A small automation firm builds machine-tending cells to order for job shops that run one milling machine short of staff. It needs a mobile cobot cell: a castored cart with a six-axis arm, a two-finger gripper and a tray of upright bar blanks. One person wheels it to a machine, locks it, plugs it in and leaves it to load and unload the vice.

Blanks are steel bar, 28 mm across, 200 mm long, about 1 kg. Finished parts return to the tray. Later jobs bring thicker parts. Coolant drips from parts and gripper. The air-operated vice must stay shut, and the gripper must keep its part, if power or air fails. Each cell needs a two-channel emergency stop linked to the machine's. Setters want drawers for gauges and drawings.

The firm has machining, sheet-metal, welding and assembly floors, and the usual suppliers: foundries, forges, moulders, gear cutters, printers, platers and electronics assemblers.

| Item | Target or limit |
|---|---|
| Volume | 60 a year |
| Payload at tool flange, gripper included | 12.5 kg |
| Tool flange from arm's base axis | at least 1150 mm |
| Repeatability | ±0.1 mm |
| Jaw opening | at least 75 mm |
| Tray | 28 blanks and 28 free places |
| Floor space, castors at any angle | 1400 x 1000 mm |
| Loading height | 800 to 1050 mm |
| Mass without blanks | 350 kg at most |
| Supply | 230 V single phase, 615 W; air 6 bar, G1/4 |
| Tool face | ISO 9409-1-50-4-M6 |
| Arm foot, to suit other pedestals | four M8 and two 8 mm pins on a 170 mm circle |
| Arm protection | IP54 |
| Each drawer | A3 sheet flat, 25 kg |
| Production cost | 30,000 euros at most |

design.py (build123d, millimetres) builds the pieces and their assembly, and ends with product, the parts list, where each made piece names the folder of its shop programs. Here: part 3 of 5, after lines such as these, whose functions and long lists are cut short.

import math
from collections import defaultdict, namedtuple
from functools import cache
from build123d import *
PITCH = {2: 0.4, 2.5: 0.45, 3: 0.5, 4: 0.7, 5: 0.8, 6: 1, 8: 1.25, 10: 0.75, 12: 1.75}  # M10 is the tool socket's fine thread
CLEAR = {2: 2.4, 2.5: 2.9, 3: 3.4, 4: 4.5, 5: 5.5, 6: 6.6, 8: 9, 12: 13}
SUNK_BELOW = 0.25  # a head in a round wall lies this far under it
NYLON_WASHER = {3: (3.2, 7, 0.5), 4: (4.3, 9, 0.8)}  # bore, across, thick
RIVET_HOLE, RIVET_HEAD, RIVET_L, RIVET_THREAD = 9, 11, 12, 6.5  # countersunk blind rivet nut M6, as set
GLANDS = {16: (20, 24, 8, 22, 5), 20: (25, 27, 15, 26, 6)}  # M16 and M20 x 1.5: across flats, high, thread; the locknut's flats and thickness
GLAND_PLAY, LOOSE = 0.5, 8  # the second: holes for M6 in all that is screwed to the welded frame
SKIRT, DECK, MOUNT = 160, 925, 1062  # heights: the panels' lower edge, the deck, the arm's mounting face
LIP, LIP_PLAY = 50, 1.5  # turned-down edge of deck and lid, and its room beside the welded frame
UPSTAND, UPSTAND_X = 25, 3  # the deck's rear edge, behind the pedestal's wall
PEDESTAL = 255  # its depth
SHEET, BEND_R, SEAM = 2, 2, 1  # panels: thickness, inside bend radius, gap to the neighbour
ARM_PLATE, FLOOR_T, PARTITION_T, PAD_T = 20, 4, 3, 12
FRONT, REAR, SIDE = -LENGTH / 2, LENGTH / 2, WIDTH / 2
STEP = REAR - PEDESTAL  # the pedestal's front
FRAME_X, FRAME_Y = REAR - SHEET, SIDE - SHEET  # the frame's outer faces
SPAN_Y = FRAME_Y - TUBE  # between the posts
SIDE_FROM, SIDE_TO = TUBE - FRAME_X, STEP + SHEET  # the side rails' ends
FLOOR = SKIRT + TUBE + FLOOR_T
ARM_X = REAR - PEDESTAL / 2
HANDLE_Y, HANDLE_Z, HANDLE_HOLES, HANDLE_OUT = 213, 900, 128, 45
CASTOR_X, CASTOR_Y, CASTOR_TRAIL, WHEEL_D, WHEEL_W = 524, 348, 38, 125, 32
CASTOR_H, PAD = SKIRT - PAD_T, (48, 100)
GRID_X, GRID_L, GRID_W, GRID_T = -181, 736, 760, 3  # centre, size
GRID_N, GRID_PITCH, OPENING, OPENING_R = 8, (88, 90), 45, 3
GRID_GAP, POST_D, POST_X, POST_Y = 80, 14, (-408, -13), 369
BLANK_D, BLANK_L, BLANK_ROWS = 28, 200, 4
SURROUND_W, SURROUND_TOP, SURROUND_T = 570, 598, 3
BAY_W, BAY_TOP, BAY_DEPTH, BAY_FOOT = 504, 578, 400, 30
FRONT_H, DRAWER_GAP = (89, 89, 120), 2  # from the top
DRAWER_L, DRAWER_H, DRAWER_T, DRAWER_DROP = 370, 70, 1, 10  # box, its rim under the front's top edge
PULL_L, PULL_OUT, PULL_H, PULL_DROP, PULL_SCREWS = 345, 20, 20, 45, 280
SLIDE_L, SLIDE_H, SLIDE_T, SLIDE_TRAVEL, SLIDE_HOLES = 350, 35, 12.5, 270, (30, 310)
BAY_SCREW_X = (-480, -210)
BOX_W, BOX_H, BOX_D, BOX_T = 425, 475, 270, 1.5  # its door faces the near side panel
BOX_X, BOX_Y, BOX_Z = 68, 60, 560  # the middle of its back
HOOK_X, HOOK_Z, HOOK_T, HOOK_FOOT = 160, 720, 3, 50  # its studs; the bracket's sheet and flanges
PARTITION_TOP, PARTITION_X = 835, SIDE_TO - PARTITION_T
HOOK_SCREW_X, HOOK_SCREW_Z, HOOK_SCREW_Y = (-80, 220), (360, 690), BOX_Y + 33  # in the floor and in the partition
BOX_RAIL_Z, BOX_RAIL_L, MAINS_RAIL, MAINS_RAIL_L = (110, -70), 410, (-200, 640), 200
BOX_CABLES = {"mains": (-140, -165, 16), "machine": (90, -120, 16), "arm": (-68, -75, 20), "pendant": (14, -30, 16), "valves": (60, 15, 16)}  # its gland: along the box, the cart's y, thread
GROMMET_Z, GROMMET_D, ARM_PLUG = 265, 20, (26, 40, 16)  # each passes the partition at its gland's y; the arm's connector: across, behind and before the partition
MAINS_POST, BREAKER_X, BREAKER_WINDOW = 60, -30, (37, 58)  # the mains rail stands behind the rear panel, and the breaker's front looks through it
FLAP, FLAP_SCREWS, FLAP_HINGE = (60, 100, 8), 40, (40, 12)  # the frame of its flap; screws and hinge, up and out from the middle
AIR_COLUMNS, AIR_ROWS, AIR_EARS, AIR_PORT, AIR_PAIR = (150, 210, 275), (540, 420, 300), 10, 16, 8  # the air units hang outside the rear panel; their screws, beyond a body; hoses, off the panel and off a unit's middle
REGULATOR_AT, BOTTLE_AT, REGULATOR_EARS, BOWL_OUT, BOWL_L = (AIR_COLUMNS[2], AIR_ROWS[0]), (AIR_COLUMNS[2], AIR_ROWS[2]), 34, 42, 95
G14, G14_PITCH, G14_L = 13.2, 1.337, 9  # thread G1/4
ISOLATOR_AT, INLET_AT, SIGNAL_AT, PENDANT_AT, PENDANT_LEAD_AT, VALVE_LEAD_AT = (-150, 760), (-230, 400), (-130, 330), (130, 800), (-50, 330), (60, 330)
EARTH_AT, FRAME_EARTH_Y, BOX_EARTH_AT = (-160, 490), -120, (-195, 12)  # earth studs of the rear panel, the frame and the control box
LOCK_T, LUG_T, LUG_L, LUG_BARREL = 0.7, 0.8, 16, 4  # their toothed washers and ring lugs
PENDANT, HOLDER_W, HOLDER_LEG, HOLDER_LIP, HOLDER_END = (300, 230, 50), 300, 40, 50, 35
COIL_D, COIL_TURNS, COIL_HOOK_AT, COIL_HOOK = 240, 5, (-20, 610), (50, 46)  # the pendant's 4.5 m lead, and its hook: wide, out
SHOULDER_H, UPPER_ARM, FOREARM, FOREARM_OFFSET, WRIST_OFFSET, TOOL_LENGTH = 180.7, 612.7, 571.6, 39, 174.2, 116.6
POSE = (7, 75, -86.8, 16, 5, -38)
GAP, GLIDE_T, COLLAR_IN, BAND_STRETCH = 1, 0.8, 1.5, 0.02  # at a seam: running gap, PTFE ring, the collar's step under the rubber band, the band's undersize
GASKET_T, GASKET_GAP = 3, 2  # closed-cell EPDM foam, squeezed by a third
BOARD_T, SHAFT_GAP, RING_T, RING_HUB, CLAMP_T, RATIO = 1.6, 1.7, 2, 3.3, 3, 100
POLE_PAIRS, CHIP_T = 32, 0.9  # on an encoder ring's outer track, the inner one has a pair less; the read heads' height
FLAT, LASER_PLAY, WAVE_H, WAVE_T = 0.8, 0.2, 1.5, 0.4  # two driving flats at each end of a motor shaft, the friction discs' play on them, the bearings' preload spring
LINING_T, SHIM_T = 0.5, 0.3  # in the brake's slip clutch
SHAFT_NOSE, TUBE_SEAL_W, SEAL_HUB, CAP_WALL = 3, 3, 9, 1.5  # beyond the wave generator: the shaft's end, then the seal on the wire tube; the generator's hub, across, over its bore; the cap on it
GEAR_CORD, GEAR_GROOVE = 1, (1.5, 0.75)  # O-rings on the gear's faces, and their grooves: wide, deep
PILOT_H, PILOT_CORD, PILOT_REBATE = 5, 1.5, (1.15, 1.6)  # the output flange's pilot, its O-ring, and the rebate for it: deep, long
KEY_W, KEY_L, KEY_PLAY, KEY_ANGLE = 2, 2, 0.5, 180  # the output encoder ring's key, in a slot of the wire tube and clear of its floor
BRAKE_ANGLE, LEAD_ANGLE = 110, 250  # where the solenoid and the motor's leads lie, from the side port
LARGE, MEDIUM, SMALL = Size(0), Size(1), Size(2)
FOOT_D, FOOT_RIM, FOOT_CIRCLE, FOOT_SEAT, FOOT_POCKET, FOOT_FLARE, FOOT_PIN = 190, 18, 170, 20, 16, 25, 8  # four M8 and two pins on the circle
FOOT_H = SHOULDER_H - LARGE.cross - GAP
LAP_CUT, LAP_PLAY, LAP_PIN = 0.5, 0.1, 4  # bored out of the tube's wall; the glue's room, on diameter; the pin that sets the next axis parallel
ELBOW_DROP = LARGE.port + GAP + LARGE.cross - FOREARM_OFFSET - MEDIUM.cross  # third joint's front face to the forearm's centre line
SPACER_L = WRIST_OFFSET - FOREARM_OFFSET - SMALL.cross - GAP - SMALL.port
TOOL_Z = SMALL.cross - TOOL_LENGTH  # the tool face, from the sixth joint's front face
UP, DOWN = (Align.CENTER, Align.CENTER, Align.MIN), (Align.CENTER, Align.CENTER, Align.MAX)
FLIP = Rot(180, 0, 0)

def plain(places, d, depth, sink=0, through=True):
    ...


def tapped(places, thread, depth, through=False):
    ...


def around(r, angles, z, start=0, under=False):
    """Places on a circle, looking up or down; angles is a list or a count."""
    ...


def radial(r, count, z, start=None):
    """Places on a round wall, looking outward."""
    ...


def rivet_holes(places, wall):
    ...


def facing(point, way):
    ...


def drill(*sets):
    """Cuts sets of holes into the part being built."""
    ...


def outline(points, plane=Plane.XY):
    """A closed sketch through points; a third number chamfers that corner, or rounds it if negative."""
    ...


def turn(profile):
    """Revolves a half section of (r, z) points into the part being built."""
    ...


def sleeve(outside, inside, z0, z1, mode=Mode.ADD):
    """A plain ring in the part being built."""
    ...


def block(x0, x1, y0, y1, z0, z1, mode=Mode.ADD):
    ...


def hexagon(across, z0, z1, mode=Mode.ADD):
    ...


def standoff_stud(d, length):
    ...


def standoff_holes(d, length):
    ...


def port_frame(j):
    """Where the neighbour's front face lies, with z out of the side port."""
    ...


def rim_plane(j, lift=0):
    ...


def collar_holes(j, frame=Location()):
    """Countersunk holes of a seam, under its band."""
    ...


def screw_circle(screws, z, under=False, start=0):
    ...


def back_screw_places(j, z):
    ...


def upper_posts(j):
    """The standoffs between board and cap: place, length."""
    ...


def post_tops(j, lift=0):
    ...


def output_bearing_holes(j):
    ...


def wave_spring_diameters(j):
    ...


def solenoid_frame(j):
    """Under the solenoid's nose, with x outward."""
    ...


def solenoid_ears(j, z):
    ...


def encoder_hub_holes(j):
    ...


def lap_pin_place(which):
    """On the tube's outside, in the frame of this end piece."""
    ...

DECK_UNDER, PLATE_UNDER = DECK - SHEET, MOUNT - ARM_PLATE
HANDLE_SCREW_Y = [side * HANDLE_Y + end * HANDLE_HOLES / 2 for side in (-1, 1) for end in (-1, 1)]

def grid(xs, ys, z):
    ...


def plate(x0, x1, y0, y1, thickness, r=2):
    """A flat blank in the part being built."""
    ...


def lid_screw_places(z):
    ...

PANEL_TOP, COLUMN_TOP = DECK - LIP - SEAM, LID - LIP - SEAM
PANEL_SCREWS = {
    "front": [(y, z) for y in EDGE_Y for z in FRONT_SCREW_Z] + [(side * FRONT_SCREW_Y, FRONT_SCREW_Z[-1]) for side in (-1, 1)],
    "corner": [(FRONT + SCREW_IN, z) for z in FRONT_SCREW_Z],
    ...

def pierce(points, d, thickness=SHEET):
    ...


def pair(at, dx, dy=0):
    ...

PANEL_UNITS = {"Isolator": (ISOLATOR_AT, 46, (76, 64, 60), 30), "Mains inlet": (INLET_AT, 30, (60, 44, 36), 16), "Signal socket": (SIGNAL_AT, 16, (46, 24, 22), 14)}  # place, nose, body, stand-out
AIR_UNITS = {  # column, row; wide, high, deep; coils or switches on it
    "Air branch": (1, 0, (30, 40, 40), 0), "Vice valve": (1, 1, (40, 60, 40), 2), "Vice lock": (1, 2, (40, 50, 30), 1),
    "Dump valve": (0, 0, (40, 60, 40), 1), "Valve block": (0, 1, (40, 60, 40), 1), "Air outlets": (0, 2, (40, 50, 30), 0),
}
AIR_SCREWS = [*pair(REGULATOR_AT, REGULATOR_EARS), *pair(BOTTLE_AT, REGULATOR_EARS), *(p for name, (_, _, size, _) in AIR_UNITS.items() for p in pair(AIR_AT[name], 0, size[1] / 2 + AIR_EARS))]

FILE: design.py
MAINS_SCREWS, BREAKER_AT = pair(MAINS_RAIL, MAINS_RAIL_L / 2 - 12), (MAINS_RAIL[0] + BREAKER_X, MAINS_RAIL[1])
HOLDER_Z = PENDANT_AT[1] - PENDANT[1] / 2
HOLDER_SCREWS = pair((PENDANT_AT[0], HOLDER_Z - HOLDER_LEG + 12), HOLDER_W / 2 - 20)
COIL_HOOK_SCREWS = pair((COIL_HOOK_AT[0], COIL_HOOK_AT[1] - HOLDER_LEG + 12), 13)


@cache
def make_rear_panel():
    with BuildPart() as panel:
        plate(-FRAME_Y, FRAME_Y, SKIRT, COLUMN_TOP, SHEET, 1)
        pierce(PANEL_SCREWS["rear"], LOOSE)
        pierce(HOLDER_SCREWS + COIL_HOOK_SCREWS + AIR_SCREWS + MAINS_SCREWS + [EARTH_AT], CLEAR[6])
        pierce([PENDANT_LEAD_AT, VALVE_LEAD_AT], 16 + GLAND_PLAY)
        with BuildSketch():
            with Locations(BREAKER_AT):
                RectangleRounded(*BREAKER_WINDOW, 0.5)
        extrude(amount=SHEET, mode=Mode.SUBTRACT)
        pierce(pair(BREAKER_AT, 0, FLAP_SCREWS), CLEAR[4])
        for at, nose, size, _ in PANEL_UNITS.values():
            pierce([at], nose + 0.6)
            pierce(pair(at, size[0] / 2 - 6), CLEAR[4])
    return panel.part


def partition_holes():
    return [rivet_holes([Pos(HOOK_SCREW_Y, z, 0) * FLIP for z in HOOK_SCREW_Z], PARTITION_T)]


@cache
def make_partition():
    with BuildPart() as panel:
        plate(6 - FRAME_Y, FRAME_Y - 6, FLOOR + 2, PARTITION_TOP, PARTITION_T, 3)
        pierce(PANEL_SCREWS["partition"], LOOSE, PARTITION_T)
        for name, (_, y, _) in BOX_CABLES.items():
            pierce([(y, GROMMET_Z)], GROMMET_D + GLAND_PLAY * (name == "arm"), PARTITION_T)
        drill(*partition_holes())
    return panel.part


def flange(at, length, depth, thickness=SHEET, r=BEND_R):
    """Adds a square bend and its leg. at: the middle of the flat's edge, on its inner face, with x along the edge, y outward and z to the inside of the bend."""
    section = outline([(0, -thickness), (r + thickness, -thickness, -r - thickness + 1e-4), (r + thickness, depth - thickness), (r, depth - thickness), (r, 0, -r + 1e-4), (0, 0)], Plane.YZ)
    extrude(at * section, length / 2, both=True)


def edge_place(x, y, z, angle, down=False):
    """For flange: angle is the way outward, from +x."""
    return Pos(x, y, z) * Rot(0, 0, angle - 90) * Rot(0, 180 * down, 0)


FOLD, DECK_END, DECK_TAIL, TAIL_Y = SHEET + BEND_R, STEP - SEAM / 2, SIDE_TO + UPSTAND_X, SPAN_Y - 3
LIP_Y, LID_X = SIDE + LIP_PLAY - FOLD, PEDESTAL / 2 + LIP_PLAY - FOLD  # where the lips' bends begin


def deck_bends():
    """The upstand keeps what runs under the pedestal's wall off the switchgear."""
    sides = [(edge_place((FRONT + FOLD + DECK_END) / 2, side * LIP_Y, 0, 90 * side, True), DECK_END - FRONT - FOLD, LIP) for side in (-1, 1)]
    return [(edge_place(DECK_TAIL, 0, SHEET, 0), 2 * TAIL_Y, UPSTAND), (edge_place(FRONT + FOLD, 0, 0, 180, True), 2 * LIP_Y, LIP), *sides]


def tray_bends(x0, x1, y, depth, down):
    """All four edges of a rectangle, the short ones first."""
    return sorted([*((edge_place(x, 0, 0, angle, down), 2 * y, depth) for x, angle in ((x0, 180), (x1, 0))),
                   *((edge_place((x0 + x1) / 2, side * y, 0, 90 * side, down), x1 - x0, depth) for side in (-1, 1))], key=lambda bend: bend[1])


def lid_bends():
    return tray_bends(-LID_X, LID_X, LIP_Y, LIP, True)


@cache
def make_deck():
    """Its underside lies on z = 0."""
    with BuildPart() as deck:
        block(FRONT + FOLD, DECK_END, -LIP_Y, LIP_Y, 0, SHEET)
        block(DECK_END, DECK_TAIL, -TAIL_Y, TAIL_Y, 0, SHEET)
        for bend in deck_bends():
            flange(*bend)
        drill(plain(grid(POST_X, (-POST_Y, POST_Y), SHEET), LOOSE, SHEET), plain([facing((FRONT, y, HANDLE_Z - DECK_UNDER), (-1, 0, 0)) for y in HANDLE_SCREW_Y], LOOSE, SHEET))
    return deck.part


@cache
def make_lid():
    with BuildPart() as lid:
        block(-LID_X, LID_X, -LIP_Y, LIP_Y, 0, SHEET)
        for bend in lid_bends():
            flange(*bend)
        drill(plain(lid_screw_places(SHEET), LOOSE, SHEET), plain([Pos(0, 0, SHEET)], FOOT_D + 2, SHEET))
    return lid.part


# ---- Tray
def opening_places():
    return [(GRID_X + (i - (GRID_N - 1) / 2) * GRID_PITCH[0], (k - (GRID_N - 1) / 2) * GRID_PITCH[1]) for i in range(GRID_N) for k in range(GRID_N)]


@cache
def make_grid_plate():
    with BuildPart() as tray:
        with BuildSketch():
            with Locations((GRID_X, 0)):
                RectangleRounded(GRID_L, GRID_W, 3)
            with Locations(*opening_places()):
                RectangleRounded(OPENING, OPENING, OPENING_R, rotation=45, mode=Mode.SUBTRACT)
        extrude(amount=GRID_T)
        drill(plain(grid(POST_X, (-POST_Y, POST_Y), GRID_T), CLEAR[6], GRID_T))
    return tray.part


POST_STUD, POST_RELIEF = 18, (4.6, -2, 0)


def grid_post_profile():
    return [(0, -POST_STUD), (3, -POST_STUD, 0.7), (3, 0), (POST_D / 2 + 2, 0), (POST_D / 2 + 2, 4, 0.5), (POST_D / 2, 4), (POST_D / 2, GRID_GAP, 0.5), (0, GRID_GAP)]


def grid_post_holes():
    return [tapped([Pos(0, 0, GRID_GAP)], 6, 12), plain(radial(POST_D / 2, 1, GRID_GAP / 2, 0), 4, POST_D)]  # the cross hole takes a tommy bar


@cache
def make_grid_post():
    with BuildPart() as post:
        turn(grid_post_profile())
        sleeve(POST_D, *POST_RELIEF, Mode.SUBTRACT)
        drill(*grid_post_holes())
    return post.part


@cache
def make_blank():
    with BuildPart() as blank:
        Cylinder(BLANK_D / 2, BLANK_L, align=UP)
    return blank.part


@cache
def make_handle():
    """Its feet stand on z = 0."""
    x = HANDLE_HOLES / 2
    with BuildPart() as handle:
        bow = [(-x - 11, 0), (-x - 9, HANDLE_OUT, -20), (x + 9, HANDLE_OUT, -20), (x + 11, 0), (x - 10, 0), (x - 10, HANDLE_OUT - 14, -12), (10 - x, HANDLE_OUT - 14, -12), (10 - x, 0)]
        extrude(outline(bow, Plane.XZ), 10, both=True)
        fillet([e for e in handle.edges() if abs(e.center().Y) > 9 and e.center().Z > 1], 4)
        drill(plain(grid((-x, x), [0], 10), CLEAR[6], 10), plain(grid((-x, x), [0], HANDLE_OUT), 11, HANDLE_OUT - 10))
    return handle.part


# ---- Castor, with its swivel axis on z and the floor at z = 0
AXLE = Pos(0, CASTOR_TRAIL, WHEEL_D / 2) * Rot(0, 90, 0)


@cache
def make_castor_stem():
    with BuildPart() as stem:
        turn([(0, CASTOR_H - 22), (14, CASTOR_H - 22), (14, CASTOR_H - 17), (6, CASTOR_H - 17), (6, CASTOR_H - 9), (24, CASTOR_H - 9), (24, CASTOR_H - 5, 1.5), (6, CASTOR_H - 5), (6, CASTOR_H + 14, 1), (0, CASTOR_H + 14)])
        hexagon(30, CASTOR_H - 5, CASTOR_H)
    return stem.part


@cache
def make_castor_fork():
    """The lock's pedal is drawn as one with it."""
    top, half, axle = CASTOR_H - 9.1, WHEEL_W / 2 + 3, WHEEL_D / 2
    leg = [(-27, top), (-27, top - 20, -12), (CASTOR_TRAIL - 17, axle - 13, -10), (CASTOR_TRAIL + 11, axle - 13, -10), (CASTOR_TRAIL + 17, top - 32, -20), (CASTOR_TRAIL + 26, top - 26), (CASTOR_TRAIL + 26, top - 4, -3), (28, top)]
    with BuildPart() as fork:
        extrude(outline(leg, Plane.YZ), half + 3, both=True)
        block(-half, half, -20, 100, 0, top - 7.8, Mode.SUBTRACT)
        block(-half, half, -40, 100, 0, top - 26, Mode.SUBTRACT)
        sleeve(56, 41, top - 22, top)
        sleeve(56, 0, top - 7.8, top)
        sleeve(12.1, 0, top - 10, top, Mode.SUBTRACT)
        with Locations(AXLE):
            Cylinder(WHEEL_D / 2 + 2, 2 * half, mode=Mode.SUBTRACT)
            Cylinder(5, 2 * half + 6)
        for side in (-1, 1):  # the axle bolt's head and nut
            with Locations(AXLE * Pos(0, 0, side * (half + 5.5))):
                Cylinder(7.5, 5)
    return fork.part


@cache
def make_castor_hub():
    w, r = WHEEL_W / 2, WHEEL_D / 2 - 12
    with BuildPart() as hub:
        turn([(5.05, -w - 2.9), (12, -w - 2.9), (r, 1 - w), (r, w - 1), (12, w + 2.9), (5.05, w + 2.9)])
    return hub.part


@cache
def make_castor_tyre():
    w, r = WHEEL_W / 2, WHEEL_D / 2
    with BuildPart() as tyre:
        turn([(r - 12, -w), (r, -w, -8), (r, w, -8), (r - 12, w)])
    return tyre.part


# ---- Drawer cabinet: its shell's x from the front panel's rear face, z from the underside of its top
BAY_H, BAY_BOTTOM = BAY_TOP - FLOOR, BAY_TOP - sum(FRONT_H) - 4 * DRAWER_GAP
DRAWER_TOPS = [BAY_TOP - DRAWER_GAP - sum(FRONT_H[:k]) - k * DRAWER_GAP for k in range(3)]
DRAWER_W, SLIDE_X = BAY_W - 2 * SLIDE_T, 14
SLIDE_DROP = DRAWER_DROP + DRAWER_H / 2


def cabinet_bends():
    """Both feet, then both walls."""
    feet = [(Location(Plane((BAY_DEPTH / 2, side * (BAY_W / 2 + SHEET), FOLD - BAY_H), (side, 0, 0), (0, side, 0))), BAY_DEPTH, BAY_FOOT + SHEET) for side in (-1, 1)]
    return feet + [(edge_place(BAY_DEPTH / 2, side * (BAY_W / 2 - BEND_R), 0, 90 * side, True), BAY_DEPTH, BAY_H + SHEET - FOLD) for side in (-1, 1)]


@cache
def make_cabinet_shell():
    """The underside of its top lies on z = 0."""
    with BuildPart() as shell:
        block(0, BAY_DEPTH, BEND_R - BAY_W / 2, BAY_W / 2 - BEND_R, 0, SHEET)
        for bend in cabinet_bends():
            flange(*bend)
        for side in (-1, 1):
            drill(plain([facing((SLIDE_X + h, side * (BAY_W / 2 + SHEET), top - SLIDE_DROP - BAY_TOP), (0, side, 0)) for h in SLIDE_HOLES for top in DRAWER_TOPS], CLEAR[4], SHEET),
                  plain(grid([x - FRONT - SHEET for x in BAY_SCREW_X], [side * (BAY_W / 2 + 20)], SHEET - BAY_H), CLEAR[6], SHEET))
    return shell.part


@cache
def make_surround():
    with BuildPart() as frame:
        plate(-SURROUND_W / 2, SURROUND_W / 2, FLOOR, SURROUND_TOP, SURROUND_T)
        block(-BAY_W / 2, BAY_W / 2, BAY_BOTTOM, BAY_TOP, 0, SURROUND_T, Mode.SUBTRACT)
    return frame.part


@cache
def make_cabinet_back():
    with BuildPart() as back:
        plate(-BAY_W / 2 - 8, BAY_W / 2 + 8, FLOOR, BAY_TOP + 8, SHEET, 3)
    return back.part


def drawer_bends():
    return tray_bends(2 * DRAWER_T, DRAWER_L - 2 * DRAWER_T, DRAWER_W / 2 - 2 * DRAWER_T, DRAWER_H, False)


@cache
def make_drawer_box():
    """The top of its bottom lies on z = 0; x runs from its front wall's outer face."""
    fold = 2 * DRAWER_T
    with BuildPart() as box:
        block(fold, DRAWER_L - fold, fold - DRAWER_W / 2, DRAWER_W / 2 - fold, -DRAWER_T, 0)
        for bend in drawer_bends():
            flange(*bend, DRAWER_T, DRAWER_T)
        for side in (-1, 1):
            drill(plain([facing((SLIDE_X - SHEET + h + 20 * way, side * DRAWER_W / 2, DRAWER_H / 2 - DRAWER_T), (0, side, 0)) for h, way in zip(SLIDE_HOLES, (1, -1))], CLEAR[4], DRAWER_T),
                  plain([facing((0, side * PULL_SCREWS / 2, DRAWER_H - DRAWER_T + DRAWER_DROP - PULL_DROP), (-1, 0, 0))], CLEAR[4], DRAWER_T))
    return box.part


@cache
def make_drawer_front(height):
    """Its top edge lies on y = 0, with y upward."""
    with BuildPart() as front:
        plate(DRAWER_GAP - BAY_W / 2, BAY_W / 2 - DRAWER_GAP, -height, 0, SHEET, 1.5)
        pierce(pair((0, -PULL_DROP), PULL_SCREWS / 2), CLEAR[4])
    return front.part


def pull_section():
    """Out from the drawer, and up from the screws: a lip that the fingers hook under."""
    return [(0, -4), (PULL_OUT - 9, -4), (PULL_OUT - 9, 2), (PULL_OUT - 3, -3), (PULL_OUT - 3, 9 - PULL_H), (PULL_OUT, 9 - PULL_H), (PULL_OUT, 0), (PULL_OUT - 10, 9), (0, 9)]


def pull_holes():
    return [tapped([facing((side * PULL_SCREWS / 2, 0, 0), (0, -1, 0)) for side in (-1, 1)], 4, 6.5)]


@cache
def make_drawer_pull():
    with BuildPart() as pull:
        extrude(outline(pull_section(), Plane.YZ), PULL_L / 2, both=True)
        drill(*pull_holes())
    return pull.part


def slide_holes(inner):
    return [tapped([Pos(h + 20 * way * inner, 0, SLIDE_T * inner) * Rot(180 * (not inner), 0, 0) for h, way in zip(SLIDE_HOLES, (1, -1))], 4, 4.5 if inner else 4, True)]

@cache
def make_slide_channel():
    """Its back lies on z = 0; the balls aren't drawn."""
    with BuildPart() as channel:
        block(0, SLIDE_L, -SLIDE_H / 2, SLIDE_H / 2, 0, SLIDE_T - 1.5)
        block(0, SLIDE_L - 3, 2 - SLIDE_H / 2, SLIDE_H / 2 - 2, 4, SLIDE_T - 3, Mode.SUBTRACT)
        block(0, SLIDE_L - 3, 5 - SLIDE_H / 2, SLIDE_H / 2 - 5, 4, SLIDE_T, Mode.SUBTRACT)
        block(SLIDE_L - SLIDE_TRAVEL - 16, SLIDE_L - SLIDE_TRAVEL - 13, -4, 4, 4, 6.5)  # stop
        drill(*slide_holes(False))
    return channel.part


@cache
def make_slide_runner():
    with BuildPart() as runner:
        block(0, SLIDE_L - 3, 2.1 - SLIDE_H / 2, SLIDE_H / 2 - 2.1, 4.1, SLIDE_T - 3.1)
        block(0, SLIDE_L - 3, 5.1 - SLIDE_H / 2, SLIDE_H / 2 - 5.1, 4.1, SLIDE_T)
        block(0, SLIDE_L - 13, -10, 10, 3, 8, Mode.SUBTRACT)
        drill(*slide_holes(True))
    return runner.part


# ---- Controls. The box's back lies on z = 0, with y up
BRACKET_X, BRACKET_Z, BRACKET_CORNER = (BOX_X - HOOK_X - 30, PARTITION_X - 2 * HOOK_T), (FLOOR + 2 * HOOK_T, HOOK_Z + 22), (30, 90)  # between its bends; cut off where they would meet


def hanging_bracket_bends():
    """Its foot, then the flange on the partition."""
    (x0, x1), (z0, z1), (dx, dz) = BRACKET_X, BRACKET_Z, BRACKET_CORNER
    return [(edge_place((x0 + x1 - dx) / 2, z0, 0, -90, True), x1 - dx - x0, HOOK_FOOT), (edge_place(x1, (z0 + dz + z1) / 2, 0, 0, True), z1 - z0 - dz, HOOK_FOOT)]


@cache
def make_hanging_bracket():
    """x and y are the cart's x and z; the box hangs on its upper face."""
    (x0, x1), (z0, z1), (dx, dz), off = BRACKET_X, BRACKET_Z, BRACKET_CORNER, BOX_Y + HOOK_T - HOOK_SCREW_Y
    hooks = [p for x in (BOX_X + HOOK_X, BOX_X - HOOK_X) for p in ((x + 4.2, z1, 2), (x + 4.2, HOOK_Z - 4, -4), (x - 4.2, HOOK_Z - 4, -4), (x - 4.2, z1, 2))]
    with BuildPart() as bracket:
        extrude(outline([(x0, z0), (x1 - dx, z0), (x1 - dx, z0 + 10), (x1 - 10, z0 + dz), (x1, z0 + dz), (x1, z1), *hooks, (x0, z1, -6)]), HOOK_T)
        for bend in hanging_bracket_bends():
            flange(*bend, HOOK_T, HOOK_T)
        drill(plain([facing((x, FLOOR, off), (0, -1, 0)) for x in HOOK_SCREW_X] + [facing((PARTITION_X, z, off), (1, 0, 0)) for z in HOOK_SCREW_Z], LOOSE, HOOK_T))
    return bracket.part


@cache
def make_toothed_washer():
    with BuildPart() as washer:
        with BuildSketch():
            Circle(4.3)
            with PolarLocations(4.5, 8):
                Rectangle(2, 1.8)
            Circle(3.2, mode=Mode.SUBTRACT)
        extrude(amount=LOCK_T)
    return washer.part


@cache
def make_earth_lug():
    with BuildPart() as lug:
        with BuildSketch():
            Circle(6)
            Rectangle(LUG_L - 4, LUG_BARREL - 0.6, align=(Align.MIN, Align.CENTER))
            Circle(3.2, mode=Mode.SUBTRACT)
        extrude(amount=LUG_T)
        with BuildSketch(Plane.YZ.offset(LUG_L)):
            with Locations((0, LUG_BARREL / 2 - 0.2)):
                Circle(LUG_BARREL / 2)
                Circle(LUG_BARREL / 2 - LUG_T, mode=Mode.SUBTRACT)
        extrude(amount=-5)
    return lug.part


FAN_AT, BOX_BACK = (150, 195), 6  # the fan draws over the cabinet


def door_screw_places(z):
    return grid((12 - BOX_W / 2, BOX_W / 2 - 12), (12 - BOX_H / 2, BOX_H / 2 - 12), z)


def fan_screw_places(x):
    return [facing((x, FAN_AT[0] + a, FAN_AT[1] + b), (-1, 0, 0)) for a in (-52.5, 52.5) for b in (-52.5, 52.5)]


def gland_place(name):
    """Under the box."""
    x, y, _ = BOX_CABLES[name]
    return facing((x, -BOX_H / 2, BOX_Y - y), (0, -1, 0))


def control_box_holes():
    return [tapped(grid((12 - BOX_RAIL_L / 2, BOX_RAIL_L / 2 - 12), BOX_RAIL_Z, BOX_BACK), 5, BOX_BACK, True), tapped(door_screw_places(BOX_D - 2), 5, 10, True), tapped([Pos(*BOX_EARTH_AT, BOX_BACK)], 6, BOX_BACK, True)]


@cache
def make_control_box():
    x, y = BOX_W / 2, BOX_H / 2
    with BuildPart() as box:
        plate(-x, x, -y, y, BOX_D - 2, 6)
        extrude(outline([(a * (x - BOX_T), b * (y - BOX_T), -4.5) for a, b in ((-1, -1), (1, -1), (1, 1), (-1, 1))], Plane.XY.offset(BOX_BACK)), BOX_D, mode=Mode.SUBTRACT)
        with Locations(*door_screw_places(BOX_D - 2)):
            Box(21.2, 21.2, 10, align=DOWN)
        with Locations(*grid((-HOOK_X, HOOK_X), [HOOK_Z - BOX_Z], 0)):  # mushroom studs
            Cylinder(4, HOOK_T + 0.3, align=DOWN)
            with Locations((0, 0, -HOOK_T - 0.3)):
                Cylinder(8, 3, align=DOWN)
        drill(*control_box_holes(), *[plain([gland_place(name)], d + GLAND_PLAY, BOX_T) for name, (*_, d) in BOX_CABLES.items()], plain([facing((-x, *FAN_AT), (-1, 0, 0))], 112, BOX_T), plain(fan_screw_places(-x), CLEAR[4], BOX_T))
    return box.part


@cache
def make_control_box_door():
    with BuildPart() as door:
        plate(-BOX_W / 2, BOX_W / 2, -BOX_H / 2, BOX_H / 2, 2, 6)
        drill(plain(door_screw_places(2), CLEAR[5], 2))
        for k in range(10):  # outlet louvres, larger in all than the fan's hole
            block(30, 170, -40 - 16 * k, -32 - 16 * k, 0, 2, Mode.SUBTRACT)
    return door.part


def fan_holes():
    return [tapped(grid((-52.5, 52.5), (-52.5, 52.5), 0), 4, 10)]


@cache
def make_filter_fan():
    with BuildPart() as fan:
        block(-60, 60, -60, 60, -25, 0)
        sleeve(114, 44, -25, 0, Mode.SUBTRACT)
        with Locations(*around(39, 7, -12)):
            Box(40, 22, 1.5, rotation=(35, 0, 0))
        drill(*fan_holes())
    return fan.part


@cache
def make_fan_guard():
    with BuildPart() as guard:
        plate(-62, 62, -62, 62, 3, 6)
        with BuildSketch():
            with GridLocations(0, 9, 1, 11):
                SlotOverall(90, 6)
        extrude(amount=3, mode=Mode.SUBTRACT)
        drill(plain(grid((-52.5, 52.5), (-52.5, 52.5), 3), CLEAR[4], 3))
    return guard.part


@cache
def make_din_rail(length):  # EN 60715, 35 x 7.5
    half = [(13.5, 0), (13.5, 6.5), (17.5, 6.5), (17.5, 7.5), (12.5, 7.5), (12.5, 1)]
    with BuildPart() as rail:
        extrude(outline(half + [(-y, z) for y, z in half[::-1]], Plane.YZ), length / 2, both=True)
        pierce(pair((0, 0), length / 2 - 12), 6.2, 1)
    return rail.part


RAIL_UNITS = {  # wide, high, deep
    "Drive supply": (110, 125, 150), "Logic supply": (40, 125, 113), "Braking chopper": (50, 125, 110), "Computer": (140, 125, 70),
    "Safety controller": (45, 100, 120), "Contactor": (45, 78, 95), "Signal terminals": (150, 90, 60), "Breaker": (36, 85, 72), "Mains terminals": (48, 60, 45), "Arm terminals": (36, 70, 55),
    "Pendant terminals": (18, 80, 70),
}


@cache
def make_rail_unit(name):
    """Clips on a DIN rail that lies on z = 0."""
    wide, high, deep = RAIL_UNITS[name]
    with BuildPart() as unit:
        block(-wide / 2, wide / 2, -high / 2, high / 2, 4.5, deep)
        block(-wide, wide, -17.5, 17.5, 6.5, 7.5, Mode.SUBTRACT)
        block(-wide, wide, -16.8, 16.8, 0, 7, Mode.SUBTRACT)
        for side in (-1, 1):  # terminal steps
            block(-wide, wide, side * (high / 2 - 14), side * high, deep - 16, deep, Mode.SUBTRACT)
    return unit.part


def panel_unit_holes(name):
    return [tapped([Pos(*p, 0) for p in pair((0, 0), PANEL_UNITS[name][2][0] / 2 - 6)], 4, 10)]


@cache
def make_panel_unit(name):
    """Lies behind the rear panel, on z = 0, with its nose through it. Its moving parts are drawn as one with it."""
    _, nose, (wide, high, deep), out = PANEL_UNITS[name]
    with BuildPart() as unit:
        block(-wide / 2, wide / 2, -high / 2, high / 2, -deep, 0)
        turn([(0, 0), (nose / 2, 0), (nose / 2, out, 1.5), (nose / 2 - 3, out), (nose / 2 - 3, out - 8), (0, out - 8)])
        if name == "Isolator":
            block(-4, 4, 2 - nose / 2, nose / 2 - 2, out - 8, out + 6)
        drill(*panel_unit_holes(name))
    return unit.part


def mains_post_holes():
    return [tapped([FLIP, Pos(0, 0, MAINS_POST)], 6, 14)]


@cache
def make_mains_post():
    with BuildPart() as post:
        hexagon(10, 0, MAINS_POST)
        drill(*mains_post_holes())
    return post.part


FLAP_AXIS = Pos(0, *FLAP_HINGE) * Rot(0, -90, 0)


def flap_frame_holes():
    return [tapped([Pos(*p, 0) * FLIP for p in pair((0, 0), 0, FLAP_SCREWS)], 4, FLAP[2], True)]


@cache
def make_flap_frame():
    (wide, high, thick), (y, z) = FLAP, FLAP_HINGE
    with BuildPart() as frame:
        plate(-wide / 2, wide / 2, -high / 2, high / 2, thick, 4)
        Box(*BREAKER_WINDOW, thick, align=UP, mode=Mode.SUBTRACT)
        for side in (-1, 1):
            block(side * (wide / 2 - 6), side * wide / 2, y - 4, y + 4, thick, z + 4)
        with Locations(FLAP_AXIS):
            Cylinder(1.55, wide, mode=Mode.SUBTRACT)
        drill(*flap_frame_holes())
    return frame.part


@cache
def make_flap():
    """Its catch isn't drawn."""
    (wide, _, thick), (y, z) = FLAP, FLAP_HINGE
    half = wide / 2 - 6.2
    with BuildPart() as flap:
        extrude(outline([(4 - y, thick), (y + 3.9, thick, -3.9), (y + 3.9, 2 * z - thick, -3.9), (4 - y, 2 * z - thick, 1)], Plane.YZ), half, both=True)
        block(2 - half, half - 2, 6 - y, y - 6, thick, z + 2, Mode.SUBTRACT)
        with Locations(FLAP_AXIS):
            Cylinder(1.5, wide)
    return flap.part


AIR_INLET = Pos(24, 0, BOWL_OUT) * Rot(0, 90, 0)  # on the regulator


@cache
def make_filter_regulator():
    with BuildPart() as unit:
        block(-42, 42, -20, 20, 0, 2)
        block(-24, 24, -22, 22, 2, 62)
        with Locations(Pos(0, 0, BOWL_OUT) * Rot(90, 0, 0)):
            Cylinder(18, BOWL_L, align=UP)  # bowl
            Cylinder(15, 65, align=DOWN)  # knob
        sleeve(40, 0, 62, 80)  # gauge
        pierce(pair((0, 0), REGULATOR_EARS), CLEAR[6], 2)
        drill(plain([AIR_INLET], G14, G14_L + 3))
    return unit.part


@cache
def make_air_inlet():
    """A plug for couplings of 7.2 bore; it seats on z = 0."""
    with BuildPart() as plug:
        turn([(0, -G14_L), (G14 / 2, -G14_L, 0.8), (G14 / 2, 0), (6, 0), (6, 12), (4.7, 13), (4.7, 15), (6, 16), (6, 19), (5, 20), (5, 25, 0.5), (0, 25)])
        hexagon(17, 0, 5)
        sleeve(7.2, 0, -G14_L, 25, Mode.SUBTRACT)
    return plug.part


@cache
def make_drain_bottle():
    """With its bracket; it is drawn solid."""
    with BuildPart() as bottle:
        block(-42, 42, -12, 12, 0, 2)
        block(-12, 12, -8, 8, 2, BOWL_OUT)
        with Locations(Pos(0, 12, BOWL_OUT) * Rot(90, 0, 0)):
            Cylinder(24, BOWL_L, align=UP)
        pierce(pair((0, 0), REGULATOR_EARS), CLEAR[6], 2)
    return bottle.part


@cache
def make_air_unit(name):
    """Its spools and passages aren't drawn."""
    _, _, (wide, high, deep), coils = AIR_UNITS[name]
    with BuildPart() as unit:
        block(-wide / 2, wide / 2, -high / 2 - AIR_EARS - 8, high / 2 + AIR_EARS + 8, 0, 2)
        block(-wide / 2, wide / 2, -high / 2, high / 2, 2, deep)
        for k in range(coils):
            y = (k - (coils - 1) / 2) * high / 2
            block(-11, 11, y - 13, y + 13, deep, deep + 30)
        if "valve" in name.lower():
            with Locations(Pos(7 - wide / 2, -high / 2, deep - 10) * Rot(90, 0, 0)):
                Cylinder(6, 35, align=UP)  # silencer
        if name == "Air outlets":
            with Locations(*grid((-AIR_PAIR, AIR_PAIR), (-AIR_PAIR, AIR_PAIR), deep)):
                Cylinder(6, 10, align=UP)
                Cylinder(3, 10, align=UP, mode=Mode.SUBTRACT)
        pierce(pair((0, 0), 0, high / 2 + AIR_EARS), CLEAR[6], 2)
    return unit.part


@cache
def make_arm_connector():
    """The socket seats on z = 0, with its thread downward; the mated plug is drawn as one with it."""
    across, out, thread = ARM_PLUG
    with BuildPart() as connector:
        turn([(0, -thread), (10, -thread, 0.6), (10, 0), (across / 2, 0), (across / 2, out - 14, 1), (across / 2 - 3, out - 14), (across / 2 - 3, out, 2), (0, out)])
    return connector.part


@cache
def make_grommet():
    with BuildPart() as grommet:
        r, wall = GROMMET_D / 2, PARTITION_T
        turn([(r - 4, -2.5), (r + 1.2, -2.5, 1.5), (r + 1.2, 0), (r, 0), (r, wall), (r + 3, wall), (r + 3, wall + 2.5, 1), (r - 4, wall + 2.5)])
    return grommet.part


PENDANT_T = PENDANT[2] - 14


@cache
def make_pendant():
    x, y = PENDANT[0] / 2, PENDANT[1] / 2
    with BuildPart() as pendant:
        extrude(outline([(-x, -y, -14), (x, -y, -14), (x, y - 22, -14), (x - 70, y, -30), (70 - x, y, -30), (-x, y - 22, -14)]), PENDANT_T)
        block(18 - x, x - 18, 20 - y, y - 52, PENDANT_T - 1.5, PENDANT_T, Mode.SUBTRACT)  # touch screen
        with Locations((30, y - 27, PENDANT_T)):
            Cylinder(8, 2, align=UP)  # power button
    return pendant.part


@cache
def make_stop_button():
    with BuildPart() as button:
        turn([(0, 0), (11, 0), (11, 6), (17, 6), (17, 14, -4), (0, 14)])
    return button.part


def holder_bends():
    """Both ends, which keep the pendant from sliding off, then the lip and the leg."""
    ends = [(edge_place(side * HOLDER_W / 2, (FOLD + PENDANT_T + 3) / 2, 0, 90 - 90 * side), PENDANT_T + 3 - FOLD, HOLDER_END) for side in (-1, 1)]
    return [*ends, (edge_place(0, PENDANT_T + 3, 0, 90), HOLDER_W, HOLDER_LIP), (edge_place(0, FOLD, -SHEET, -90, True), HOLDER_W, HOLDER_LEG)]


@cache
def make_pendant_holder():
    """The top of its shelf lies on z = 0; y runs out from the rear panel."""
    with BuildPart() as holder:
        block(-HOLDER_W / 2, HOLDER_W / 2, FOLD, PENDANT_T + 3, -SHEET, 0)
        for bend in holder_bends():
            flange(*bend)
        drill(plain([facing((y - PENDANT_AT[0], 0, z - HOLDER_Z), (0, -1, 0)) for y, z in HOLDER_SCREWS], CLEAR[6], SHEET))
    return holder.part


def coil_hook_bends():
    """Its lip, then its leg."""
    wide, out = COIL_HOOK
    return [(edge_place(0, out, 0, 90), wide, HOLDER_END), (edge_place(0, FOLD, -SHEET, -90, True), wide, HOLDER_LEG)]


@cache
def make_coil_hook():
    wide, out = COIL_HOOK
    with BuildPart() as hook:
        block(-wide / 2, wide / 2, FOLD, out, -SHEET, 0)
        for bend in coil_hook_bends():
            flange(*bend)
        drill(plain([facing((y - COIL_HOOK_AT[0], 0, z - COIL_HOOK_AT[1]), (0, -1, 0)) for y, z in COIL_HOOK_SCREWS], CLEAR[6], SHEET))
    return hook.part


@cache
def make_lock_nut():  # ISO 7040 M6
    with BuildPart() as nut:
        hexagon(10, 0, 5.2)
        turn([(0, 5.2), (4.7, 5.2), (4.7, 7, 0.7), (0, 7)])
        sleeve(6, 0, 0, 7, Mode.SUBTRACT)
    return nut.part


# ---- Where every copy goes, what it moves with, what holds it, and the order of assembly
PIECES, PLACES, BODIES = {}, defaultdict(list), defaultdict(list, cart=[])
JOINS, JOINTS, COUPLES, FOLLOWERS, DRIVES, LOOPS, STOPS, SPRINGS, CABLES = ([] for _ in range(9))
X, Y, Z = (1, 0, 0), (0, 1, 0), (0, 0, 1)
WORLD = Location()
ARM_GREY, PALE, CAP_BLUE, BLACK = "#c3c4bf paint", "#d6daee paint", "#8fc4f0 plastic", "#1c1c1e anodised"
LIGHT, DARK, WHITE, BLUE = "#c4c4c8 paint", "#86868a paint", "#f1f1ec paint", "#5f7fd0 paint"
ALUMINIUM, CASTING, SHEET_STEEL, MILD_STEEL = "aluminium 6061-T6", "aluminium A356", "steel DC01", "mild steel S235"


def point(frame, *p):
    return [round(v, 4) for v in (frame * Pos(*p)).position]


def way(frame, *d):
    return [round(v, 6) for v in ((frame * Pos(*d)).position - frame.position).normalized()]


def made(name, material, finish, folder=None, **more):
    PIECES[name] = {"folder": (folder or name).lower().replace(" ", "_"), "material": material, "finish": finish, **more}
    return name


def bought(name, sold_as, material, finish, grams, holes=(), **more):
    threads = [{"male": False, "d": h.thread, "pitch": PITCH[h.thread], "from": point(at, 0, 0, 0), "to": point(at, 0, 0, -h.thread_depth)} for h in holes for at in h.places]
    threads += more.pop("threads", [])
    PIECES[name] = {"bought": sold_as, "material": material, "finish": finish, "grams": grams, **({"threads": threads} if threads else {}), **more}
    return name


def standard(name, sold_as, **more):
    PIECES[name] = {"bought": sold_as, **more}
    return name


def screw(kind, d, length, finish="blackened steel"):
    norm = {"Socket": "ISO4762", "Button": "ISO7380", "Countersunk": "ISO10642"}[kind]
    return standard(f"{kind} screw M{d}x{length}", f"{norm} M{d}x{length}", finish=finish)


def dowel(d, length):
    return standard(f"Dowel pin {d}x{length}", f"ISO2338 {d}x{length}")


def stud(d, z0, z1, male=True):
    return {"male": male, "d": d, "pitch": 1.5 if d in GLANDS else PITCH[d], "from": [0, 0, z0], "to": [0, 0, z1]}


def standoff(d, length):
    return bought(f"Standoff M{d}x{length}", f"hexagon standoff M{d} x {length}, male-female", "brass", "nickel", round(0.017 * d * d * length, 1), standoff_holes(d, length), threads=[stud(d, 0, -standoff_stud(d, length))])


def o_ring(bore, cord):
    return standard(f"O-ring {bore:g}x{cord:g}", f"ORING {bore:g}x{cord:g}")


def shaft_seal(name, shaft, outside, width):
    return bought(name, f"shaft seal G {shaft} x {outside} x {width}", "rubber NBR", "black rubber", round(0.016 * outside * width, 1))


def wire_plug(name, bore):
    return bought(name, f"slit sealing insert with three holes, for a {bore:g} bore, silicone", "silicone", "black rubber", round(0.008 * bore**2, 1))


def gland_nut(d):
    return bought(f"Gland nut M{d}", f"locknut M{d} x 1.5, nylon", "PA6", "#b4b6b8 plastic", 2, threads=[stud(d, 0, -GLANDS[d][4], False)])


def place(name, at, body):
    PLACES[name].append(at)
    BODIES[body].append(copy := f"{name}-{len(PLACES[name])}")
    return copy


def join(kind, a, *others):
    JOINS.extend([a, b, kind] for b in others)


def hinge(name, on, moves, frame, **more):
    JOINTS.append({"name": name, "type": "hinge", "on": on, "moves": moves, "at": point(frame, 0, 0, 0), "axis": way(frame, *Z), **more})


class Bench:
    """A list of steps. Ways are given in its frame, and new copies go to its body unless another is named."""

    def __init__(self, frame=WORLD, body="cart", name=None):
        self.frame, self.body, self.name, self.steps = frame, body, name, []

    def step(self, copies, come=None, travel=0, path=(), **more):
        if come:
            more |= {"from": way(self.frame, *come), "travel": round(travel, 1)}
        if path:
            more |= {"path": [[round(Vector(move).length * v, 3) for v in way(self.frame, *move)] for move in path]}
        self.steps.append({"put": copies, **more})

    def put(self, name, at=WORLD, come=None, travel=0, body=None, **more):
        copy = place(name, self.frame * at, body or self.body)
        self.step([copy], come, travel, **more)
        return copy

    def put_all(self, name, places, come, travel, body=None):
        copies = [place(name, self.frame * at, body or self.body) for at in places]
        self.step(copies, come, travel)
        return copies

    def screws(self, name, places, body=None, travel=None):
        """Each comes in along its own axis; parallel ones share a step."""
        lots, copies = defaultdict(list), []
        for at in places:
            lots[tuple(way(at, *Z))].append(at)
        for come, lot in lots.items():
            copies += self.put_all(name, lot, come, travel or float(name.rpartition("x")[2]) + 2, body)
        return copies

    def rivet_nuts(self, host, places):
        """Set with pliers in the countersunk holes of one copy."""
        nut = bought("Rivet nut", "blind rivet nut M6, countersunk head, sheet 1.5-4.5, steel", "zinc steel", "zinc steel", 3.4, threads=[stud(6, RIVET_THREAD - RIVET_L, -RIVET_L, False)])
        join("crimp", host, *self.screws(nut, places, travel=RIVET_L + 2))

    def gland(self, d, at, wall):
        """A cable gland, with its locknut behind the wall."""
        thread = GLANDS[d][2]
        self.put(bought(f"Cable gland M{d}", f"cable gland M{d} x 1.5, thread {thread} long, nylon, IP68", "PA6", "#b4b6b8 plastic", round(0.03 * d * d), threads=[stud(d, 0, -thread)]), at, way(at, *Z), thread + 2)
        self.put(gland_nut(d), at * Pos(0, 0, -wall), way(at, *back(Z)), thread)

    def earth(self, at):
        """A toothed washer that bites through to the metal, and the lug on it. Gives the place of the screw or nut."""
        self.put(bought("Toothed washer", "toothed lock washer DIN 6797 A 6.4", "spring steel", "zinc steel", 0.3), at, way(at, *Z), 12)
        self.put(bought("Earth lug", "crimp ring terminal M6, 1.5-2.5 mm2", "copper, tinned", "tin", 1), at * Pos(0, 0, LOCK_T), way(at, *Z), 12)
        return at * Pos(0, 0, LOCK_T + LUG_T)

    def fit(self, other, come=None, travel=0, **more):
        """Brings in what was built aside on another bench."""
        self.steps.append({"group": other.name, "steps": other.steps})
        self.step(["@" + other.name], come, travel, **more)


def sunk(places, depth=SUNK_BELOW):
    return [at * Pos(0, 0, -depth) for at in places]


def back(axis):
    return tuple(-v for v in axis)


# ---- The arm's joints. Their screws and the gripper's go in with medium thread locker, and the gears are greased
DRIVE_DATA = {  # motor N m, motor A; the gear's limit for average torque, N m; grams: stack, windings, rotor, spline, cup, generator, bearing rings, solenoid; the disc spring's N
    LARGE: (4, 17.5, 281, (440, 270, 270, 445, 178, 240, 500, 720, 25), 460),
    MEDIUM: (2, 13.2, 140, (230, 140, 155, 210, 84, 115, 255, 330, 11), 245),
    SMALL: (0.42, 4.4, 64, (69, 43, 49, 100, 56, 70, 140, 160, 11), 110),
}
GEAR_EFFICIENCY = 0.7


def build_joint(axis, j, frame, out_frame, body, out_body, peak, speed, sense=1, pale=False, travel=(-360, 360)):
    """One joint module, built on its own bench. frame: its housing; out_frame: what its output turns. sense -1: the housing is the moving side."""
    n, rotor_body, brake_body, star_body, out = j.name + " ", axis + " rotor", axis + " brake", axis + " star", frame.inverse() * out_frame
    torque, amps, gear_torque, grams, clutch_force = DRIVE_DATA[j]
    motor = f"frameless torque motor {j.motor_d} x {j.stack}, bore {j.rotor_d}, {torque} N m rated, {round(2.2 * torque, 1)} N m peak, 48 V, {amps} A"
    gear = f"strain wave reducer, high-torque cup component set {j.gear}, {RATIO} to 1, average torque up to {gear_torque} N m, generator bored {j.hub_d} with two flats, hub {j.hub_d + SEAL_HUB}"
    roller = f"sealed crossed roller bearing, bolted, for strain wave size {j.gear}, {j.gear_d + 2} x {j.cup_z - j.face_z}, bore {j.tube[0]} G6"
    solenoid = f"brake solenoid 48 V 6 W to pull in, 1.5 W to hold, frame {j.solenoid[0]} x {j.solenoid[1]} x {j.solenoid[2]}, spring-out pin {j.solenoid[3]}, stroke {j.solenoid[3]}"
    bench = Bench(frame, body, axis + " joint")
    housing = bench.put(made("Pale " * pale + (n.lower() if pale else n) + "housing", CASTING, PALE if pale else ARM_GREY, n + "housing"))
    join("press", bench.put(shaft_seal(n + "shaft seal", j.bearing[1], *j.seal), Pos(0, 0, j.seal_z), Z, 110), housing)
    stack = place(bought(n + "stator stack", motor, "laminated silicon steel", "steel", grams[0]), frame, body)
    windings = place(bought(n + "stator windings", motor, "copper, potted", "copper", grams[1]), frame, body)
    bench.step([stack, windings], Z, 90)
    join("glue", stack, housing)

    spindle = Bench(frame, rotor_body, axis + " spindle")
    shaft = spindle.put(made(n + "motor shaft", "alloy steel 42CrMo4", "bright steel"))
    rotor = spindle.put(bought(n + "rotor", motor, "steel ring with neodymium magnets", "nickel", grams[2]), WORLD, Z, 60)
    join("glue", rotor, shaft)
    for z, come in ((j.front_bearing_z, back(Z)), (j.rear_bearing_z, Z)):
        rings = [place(standard(n + f"motor bearing {ring}", f"BEARING {j.bearing[0]}"), frame * Pos(0, 0, z), on) for ring, on in (("inner", rotor_body), ("outer", body))]
        spindle.step(rings, come, 32)
        join("press", rings[0], shaft)
    bench.fit(spindle, Z, 120)  # on a guide bar through its bore, which keeps the magnets off the stator; both outer rings slide in
    spring = "wave spring washer for bearing {}, {:g} x {:g} x {}, free height {}".format(j.bearing[0], *wave_spring_diameters(j), WAVE_T, j.wave_free)
    bench.put(bought(n + "wave spring", spring, "spring steel", "bright steel", round(0.00006 * j.bearing[2]**2 * j.bearing[3] + 0.2, 1), flexible=True), Pos(0, 0, j.rear_bearing_z + j.bearing[3]), Z, 40)
    rear = bench.put(made(n + "rear flange", ALUMINIUM, "aluminium"), WORLD, Z, 60)
    bench.screws(screw("Socket", j.back_screws[0], j.back_screws[2]), back_screw_places(j, j.back_z))
    join("press", rear, bench.put(bought(n + "lead bush", f"insulating bush for a {j.lead_hole:g} hole, silicone", "silicone", "black rubber", 0.2), around(j.coil_r, [LEAD_ANGLE], j.back_z)[0], Z, 15))

    generator = bench.put(bought(n + "wave generator", gear, "bearing steel", "bright steel", grams[5]), WORLD, back(Z), 70, rotor_body)
    join("glue", generator, shaft)  # the flats drive; retaining compound takes up their play
    circlip = bought(n + "circlip", f"shaft circlip DIN 471 {j.hub_d} x {j.circlip[1]}", "spring steel", "blackened steel", round(0.05 * j.circlip[0] * j.circlip[1], 1), flexible=True)
    join("snap", bench.put(circlip, WORLD, back(Z), 60, rotor_body), shaft)

    # The gear's grease is shut in by a lip seal outside the motor shaft and one on the wire tube, by an O-ring at each face of the stack, and by one on the output flange's pilot
    carrier = bench.put(made(n + "seal cap", ALUMINIUM, "aluminium"), WORLD, back(Z), 60, rotor_body)
    join("glue", carrier, generator)
    join("press", carrier, bench.put(shaft_seal(n + "tube seal", j.tube[0], j.tube_seal, TUBE_SEAL_W), Pos(0, 0, j.nose_z - TUBE_SEAL_W), back(Z), 60, rotor_body))
    face_ring, sunk_by = o_ring(j.gear_ring, GEAR_CORD), GEAR_GROOVE[1] / 2
    bench.put(face_ring, Pos(0, 0, j.web_z + sunk_by), back(Z), 70)
    bench.put(bought(n + "circular spline", gear, "cast iron", "grey steel", grams[3]), WORLD, back(Z), 70)
    case = Bench(frame, body, axis + " gear case")
    case.put(made(n + "gear case", ALUMINIUM, "aluminium"))
    case.put(face_ring, Pos(0, 0, j.spline_z - sunk_by), Z, 10)
    case.put(face_ring, Pos(0, 0, j.cup_z + sunk_by), back(Z), 10)
    bench.fit(case, back(Z), 60)
    output = Bench(out_frame, out_body, axis + " output")
    output.step([place(bought(n + "output bearing outer", roller, "bearing steel", "bright steel", grams[6]), frame, body),
                 place(bought(n + "output bearing inner", roller, "bearing steel", "bright steel", grams[7], output_bearing_holes(j)), out_frame, out_body)])
    cup = output.put(bought(n + "flexspline", gear, "alloy steel", "bright steel", grams[4]), WORLD, Z, 15)
    output.put(made(n + "clamp ring", "steel C45", "blackened steel"), Pos(0, 0, j.cup_z + j.boss[2]), Z, 40)
    output.screws(screw("Socket", j.cup_screws[0], j.cup_screws[2]), screw_circle(j.cup_screws, j.cup_z + j.boss[2] + CLAMP_T, start=180 / j.cup_screws[1]))
    bench.fit(output, back(Z), 70)
    bench.screws(screw("Socket", j.gear_screws[0], j.gear_screws[2]), screw_circle(j.gear_screws, j.outer_z, True))

    # The brake's slip clutch, kept dry. It slips at 6, 2.5 and 0.85 N m: twice what the rated load asks at full reach, and under the gears' momentary limits.
    # The spring works on the flat top of its curve; the shim is chosen to bring it there, and the slip is tried with a torque wrench
    def lined_disc(side, at):
        disc = Bench(frame * at, rotor_body, f"{axis} {side} disc")
        steel = disc.put(made(n + "friction disc", "stainless steel 304", "stainless"))
        lining = f"friction lining ring {j.friction[0]} x {j.lining_bore} x {LINING_T}, resin-bonded, dry friction 0.4 on steel"
        join("glue", steel, disc.put(bought(n + "brake lining", lining, "phenolic laminate", "#5a4a38 plastic", round(0.0008 * (j.friction[0]**2 - j.lining_bore**2), 1)), Pos(0, 0, j.friction[1]), Z, 5))
        bench.fit(disc, Z, 40)

    lined_disc("lower", Pos(0, 0, j.clutch_z))
    star = bench.put(made(n + "brake star", "stainless steel 420", "stainless"), Pos(0, 0, j.star_z), Z, 40, star_body)
    lined_disc("upper", Pos(0, 0, j.spring_z) * FLIP)
    across, thick, free, fitted = j.disc_spring
    spring = f"disc spring {across} x {j.hub_d + 0.4} x {thick}, free height {free}, {clutch_force} N at {fitted}"
    bench.put(bought(n + "disc spring", spring, "spring steel", "blackened steel", round(0.0062 * thick * (across**2 - j.hub_d**2), 1)), Pos(0, 0, j.spring_z), Z, 40, rotor_body)
    shim = f"shim ring {j.hub_d} x {j.hub_d + 6}, from a set of 0.1 to 0.5"
    bench.put(bought(n + "brake shim", shim, "spring steel", "bright steel", round(0.022 * (j.hub_d + 3), 1)), Pos(0, 0, j.shim_z), Z, 40, rotor_body)
    join("snap", bench.put(circlip, Pos(0, 0, j.clip_z - j.spline_z), Z, 40, rotor_body), shaft)
    nonius = f"absolute magnetic encoder ring {j.ring_d}, axial nonius tracks of {POLE_PAIRS} and {POLE_PAIRS - 1} pole pairs, poles {j.pole} wide"
    join("glue", shaft, bench.put(bought(n + "motor encoder ring", f"{nonius}, bore {j.hub_d}", "steel", "dark grey plastic", round(0.011 * (j.ring_d**2 - j.hub_d**2))), WORLD, Z, 40, rotor_body))
    drum = Bench(out_frame, out_body, axis + " flange")
    flange = drum.put(made(n + "output flange", "aluminium 7075-T6", "aluminium"))
    tube = drum.put(made(n + "wire tube", "stainless steel 304", "stainless"), WORLD, Z, 20)
    join("glue", tube, flange)  # the epoxy cures with the flange bolted on. Behind its seal the tube touches nothing that turns with the motor
    join("press", tube, drum.put(wire_plug(n + "wire plug", j.tube[1]), Pos(0, 0, j.plug_z), back(Z), 12))
    drum.put(o_ring(j.pilot - 2 * PILOT_CORD, PILOT_CORD), Pos(0, 0, j.face_z + PILOT_H - PILOT_REBATE[1] + PILOT_CORD / 2), Z, j.tail_z)
    bench.fit(drum, back(Z), j.tail_z + 10)
    bench.screws(screw("Socket", j.flange_screws[0], j.flange_screws[2]), [out * at for at in screw_circle(j.flange_screws, j.plug_z, True)], out_body)
    brake = [place(bought(n + "brake solenoid", solenoid, "steel and copper", "zinc steel", grams[8]), frame * solenoid_frame(j), body),
             place(bought(n + "brake pin", solenoid, "hardened steel", "bright steel", 4 if j is LARGE else 1.5), frame * solenoid_frame(j), brake_body)]
    bench.step(brake, Z, 50)  # the coil holds the pin in; without power its spring throws it into the star
    bench.screws(screw("Socket", 2.5, 5), [solenoid_frame(j) * at for at in solenoid_ears(j, 1)])
    bench.screws(standoff(*j.post[:2]), around(j.post_r, j.posts, j.back_z))
    bench.put(made(n + "drive board", "FR4", "green"), Pos(0, 0, j.board_z), Z, 40)
    for at, length in upper_posts(j):
        bench.screws(standoff(j.post[0], length), [at])
    bench.put(bought(n + "output encoder ring", f"{nonius}, on a hub, bore {j.tube[0]} with a {KEY_W} key", "steel", "dark grey plastic", round(j.ring_d / 2.5), encoder_hub_holes(j)), out, Z, 30, out_body)
    bench.screws(standard("Set screw M2x3", "ISO4026 M2x3"), [out * at for at in encoder_hub_holes(j)[0].places], out_body, 4)
    guide = bench.put(made(n + "wire guide", "ASA", "#e8e6de plastic"), WORLD, Z, 20)
    join("tie", guide, bench.put(bought(n + "cable tie", "cable tie 2.5 x 100, nylon, 80 N", "PA6", "black plastic", 0.2, flexible=True), Pos(j.tie_x, 0, j.guide_z), in_place="tied"))
    lid = Bench(frame, body, axis + " cap")
    cap = lid.put(made("Pale " * pale + (n.lower() if pale else n) + "cap", "ASA", "#d6daee plastic" if pale else CAP_BLUE, n + "cap"))
    join("glue", cap, lid.put(made(n + "gasket", "foam", "#9aa0a4 rubber"), rim_plane(j, GASKET_GAP - GASKET_T).location, back(Z), 10))
    bench.fit(lid, Z, 60)
    d, wells = j.post[0], post_tops(j, 2)
    bench.put_all(standard(f"Nylon washer M{d}", f"NYLON M{d}"), wells, Z, 25)  # they seal the screws' holes
    bench.screws(screw("Button", d, 2 * d, "stainless"), sunk(wells, -NYLON_WASHER[d][2]))

    hinge(axis, *((body, out_body) if sense > 0 else (out_body, body)), frame, range=list(travel))
    hinge(rotor_body, body, rotor_body, frame * Pos(0, 0, j.stack_z))
    hinge(star_body, rotor_body, star_body, frame * Pos(0, 0, j.star_z + j.star[1] / 2))
    pin = frame * solenoid_frame(j) * Pos(j.solenoid[0] / 3, 0, j.solenoid[2] / 2)
    JOINTS.append({"name": brake_body, "type": "slide", "on": body, "moves": brake_body, "at": point(pin, 0, 0, 0), "axis": way(pin, *back(X)), "range": [0, j.solenoid[3]], "holds_by": brake})
    STOPS.extend([{"joint": brake_body, "at": 0, "between": brake}, {"joint": brake_body, "at": j.solenoid[3], "between": [brake[1], star]}])
    COUPLES.append({"follows": rotor_body, "drive": axis, "ratio": -RATIO * sense, "between": [generator, cup], "unit": True})
    DRIVES.append({"joint": axis, "by": [stack, rotor], "rated": round(min(torque * RATIO * GEAR_EFFICIENCY, gear_torque)), "peak": peak, "speed": speed, "brake": True})
    wire_joint(j, frame, body)
    return bench


def glide_ring(bench, j, frame, body, come):
    """The PTFE ring goes over the output flange before its seam is closed."""
    bench.put(made(j.name + " glide ring", "PTFE", "#d8d8d4 plastic"), bench.frame.inverse() * frame, way(bench.frame.inverse() * frame, *come), 20, body)


def close_seam(bench, j, frame, body, pale=False):
    """Radial screws through the collar, then the band over them."""
    at = bench.frame.inverse() * frame
    bench.screws(screw("Countersunk", j.seam[0], j.seam[2]), sunk(collar_holes(j, at).places), body)
    name = made("Pale " * pale + (j.name.lower() if pale else j.name) + " band", "rubber NBR", "#cfd3e8 rubber" if pale else "#3a3a3a rubber", j.name + " band")
    bench.put(name, at, body=body, in_place="opened")


def bond_link(bench, tube, ends, frames):
    """A pin through each lap sets the end piece's angle before the epoxy cures; it is driven flush."""
    join("glue", tube, *ends)
    for which, frame in frames.items():
        at = bench.frame.inverse() * frame * lap_pin_place(which)
        join("press", tube, bench.put(dowel(LAP_PIN, 8), at * Pos(0, 0, -8.05), way(at, *Z), 10))


def housing_on(j, out_frame):
    """The frame of a housing whose side port sits on this output."""
    return out_frame * port_frame(j).inverse()


H1 = Pos(ARM_X, 0, MOUNT + FOOT_H + GAP) * Rot(0, 0, 90 + POSE[0])  # H: a joint's housing; O: its output
O1 = Pos(ARM_X, 0, MOUNT + FOOT_H + GAP)
O2 = H1 * port_frame(LARGE)
H2 = O2 * Rot(0, 0, 90 + POSE[1])
H3 = H2 * Pos(UPPER_ARM, 0, LARGE.cross - MEDIUM.cross) * Rot(0, 0, 180)
O3 = H3 * Rot(0, 0, 180 + POSE[2])
H4 = O3 * Pos(FOREARM, 0, SMALL.cross - ELBOW_DROP) * Rot(0, 180, 0)
O4 = H4 * Rot(0, 0, 180 - POSE[3])
H5 = housing_on(SMALL, O4 * Pos(0, 0, -SPACER_L))
O5 = H5 * Rot(0, 0, 90 + POSE[4])
H6 = housing_on(SMALL, O5)
O6 = H6 * Rot(0, 0, POSE[5])
TOOL = O6 * Pos(0, 0, TOOL_Z) * FLIP
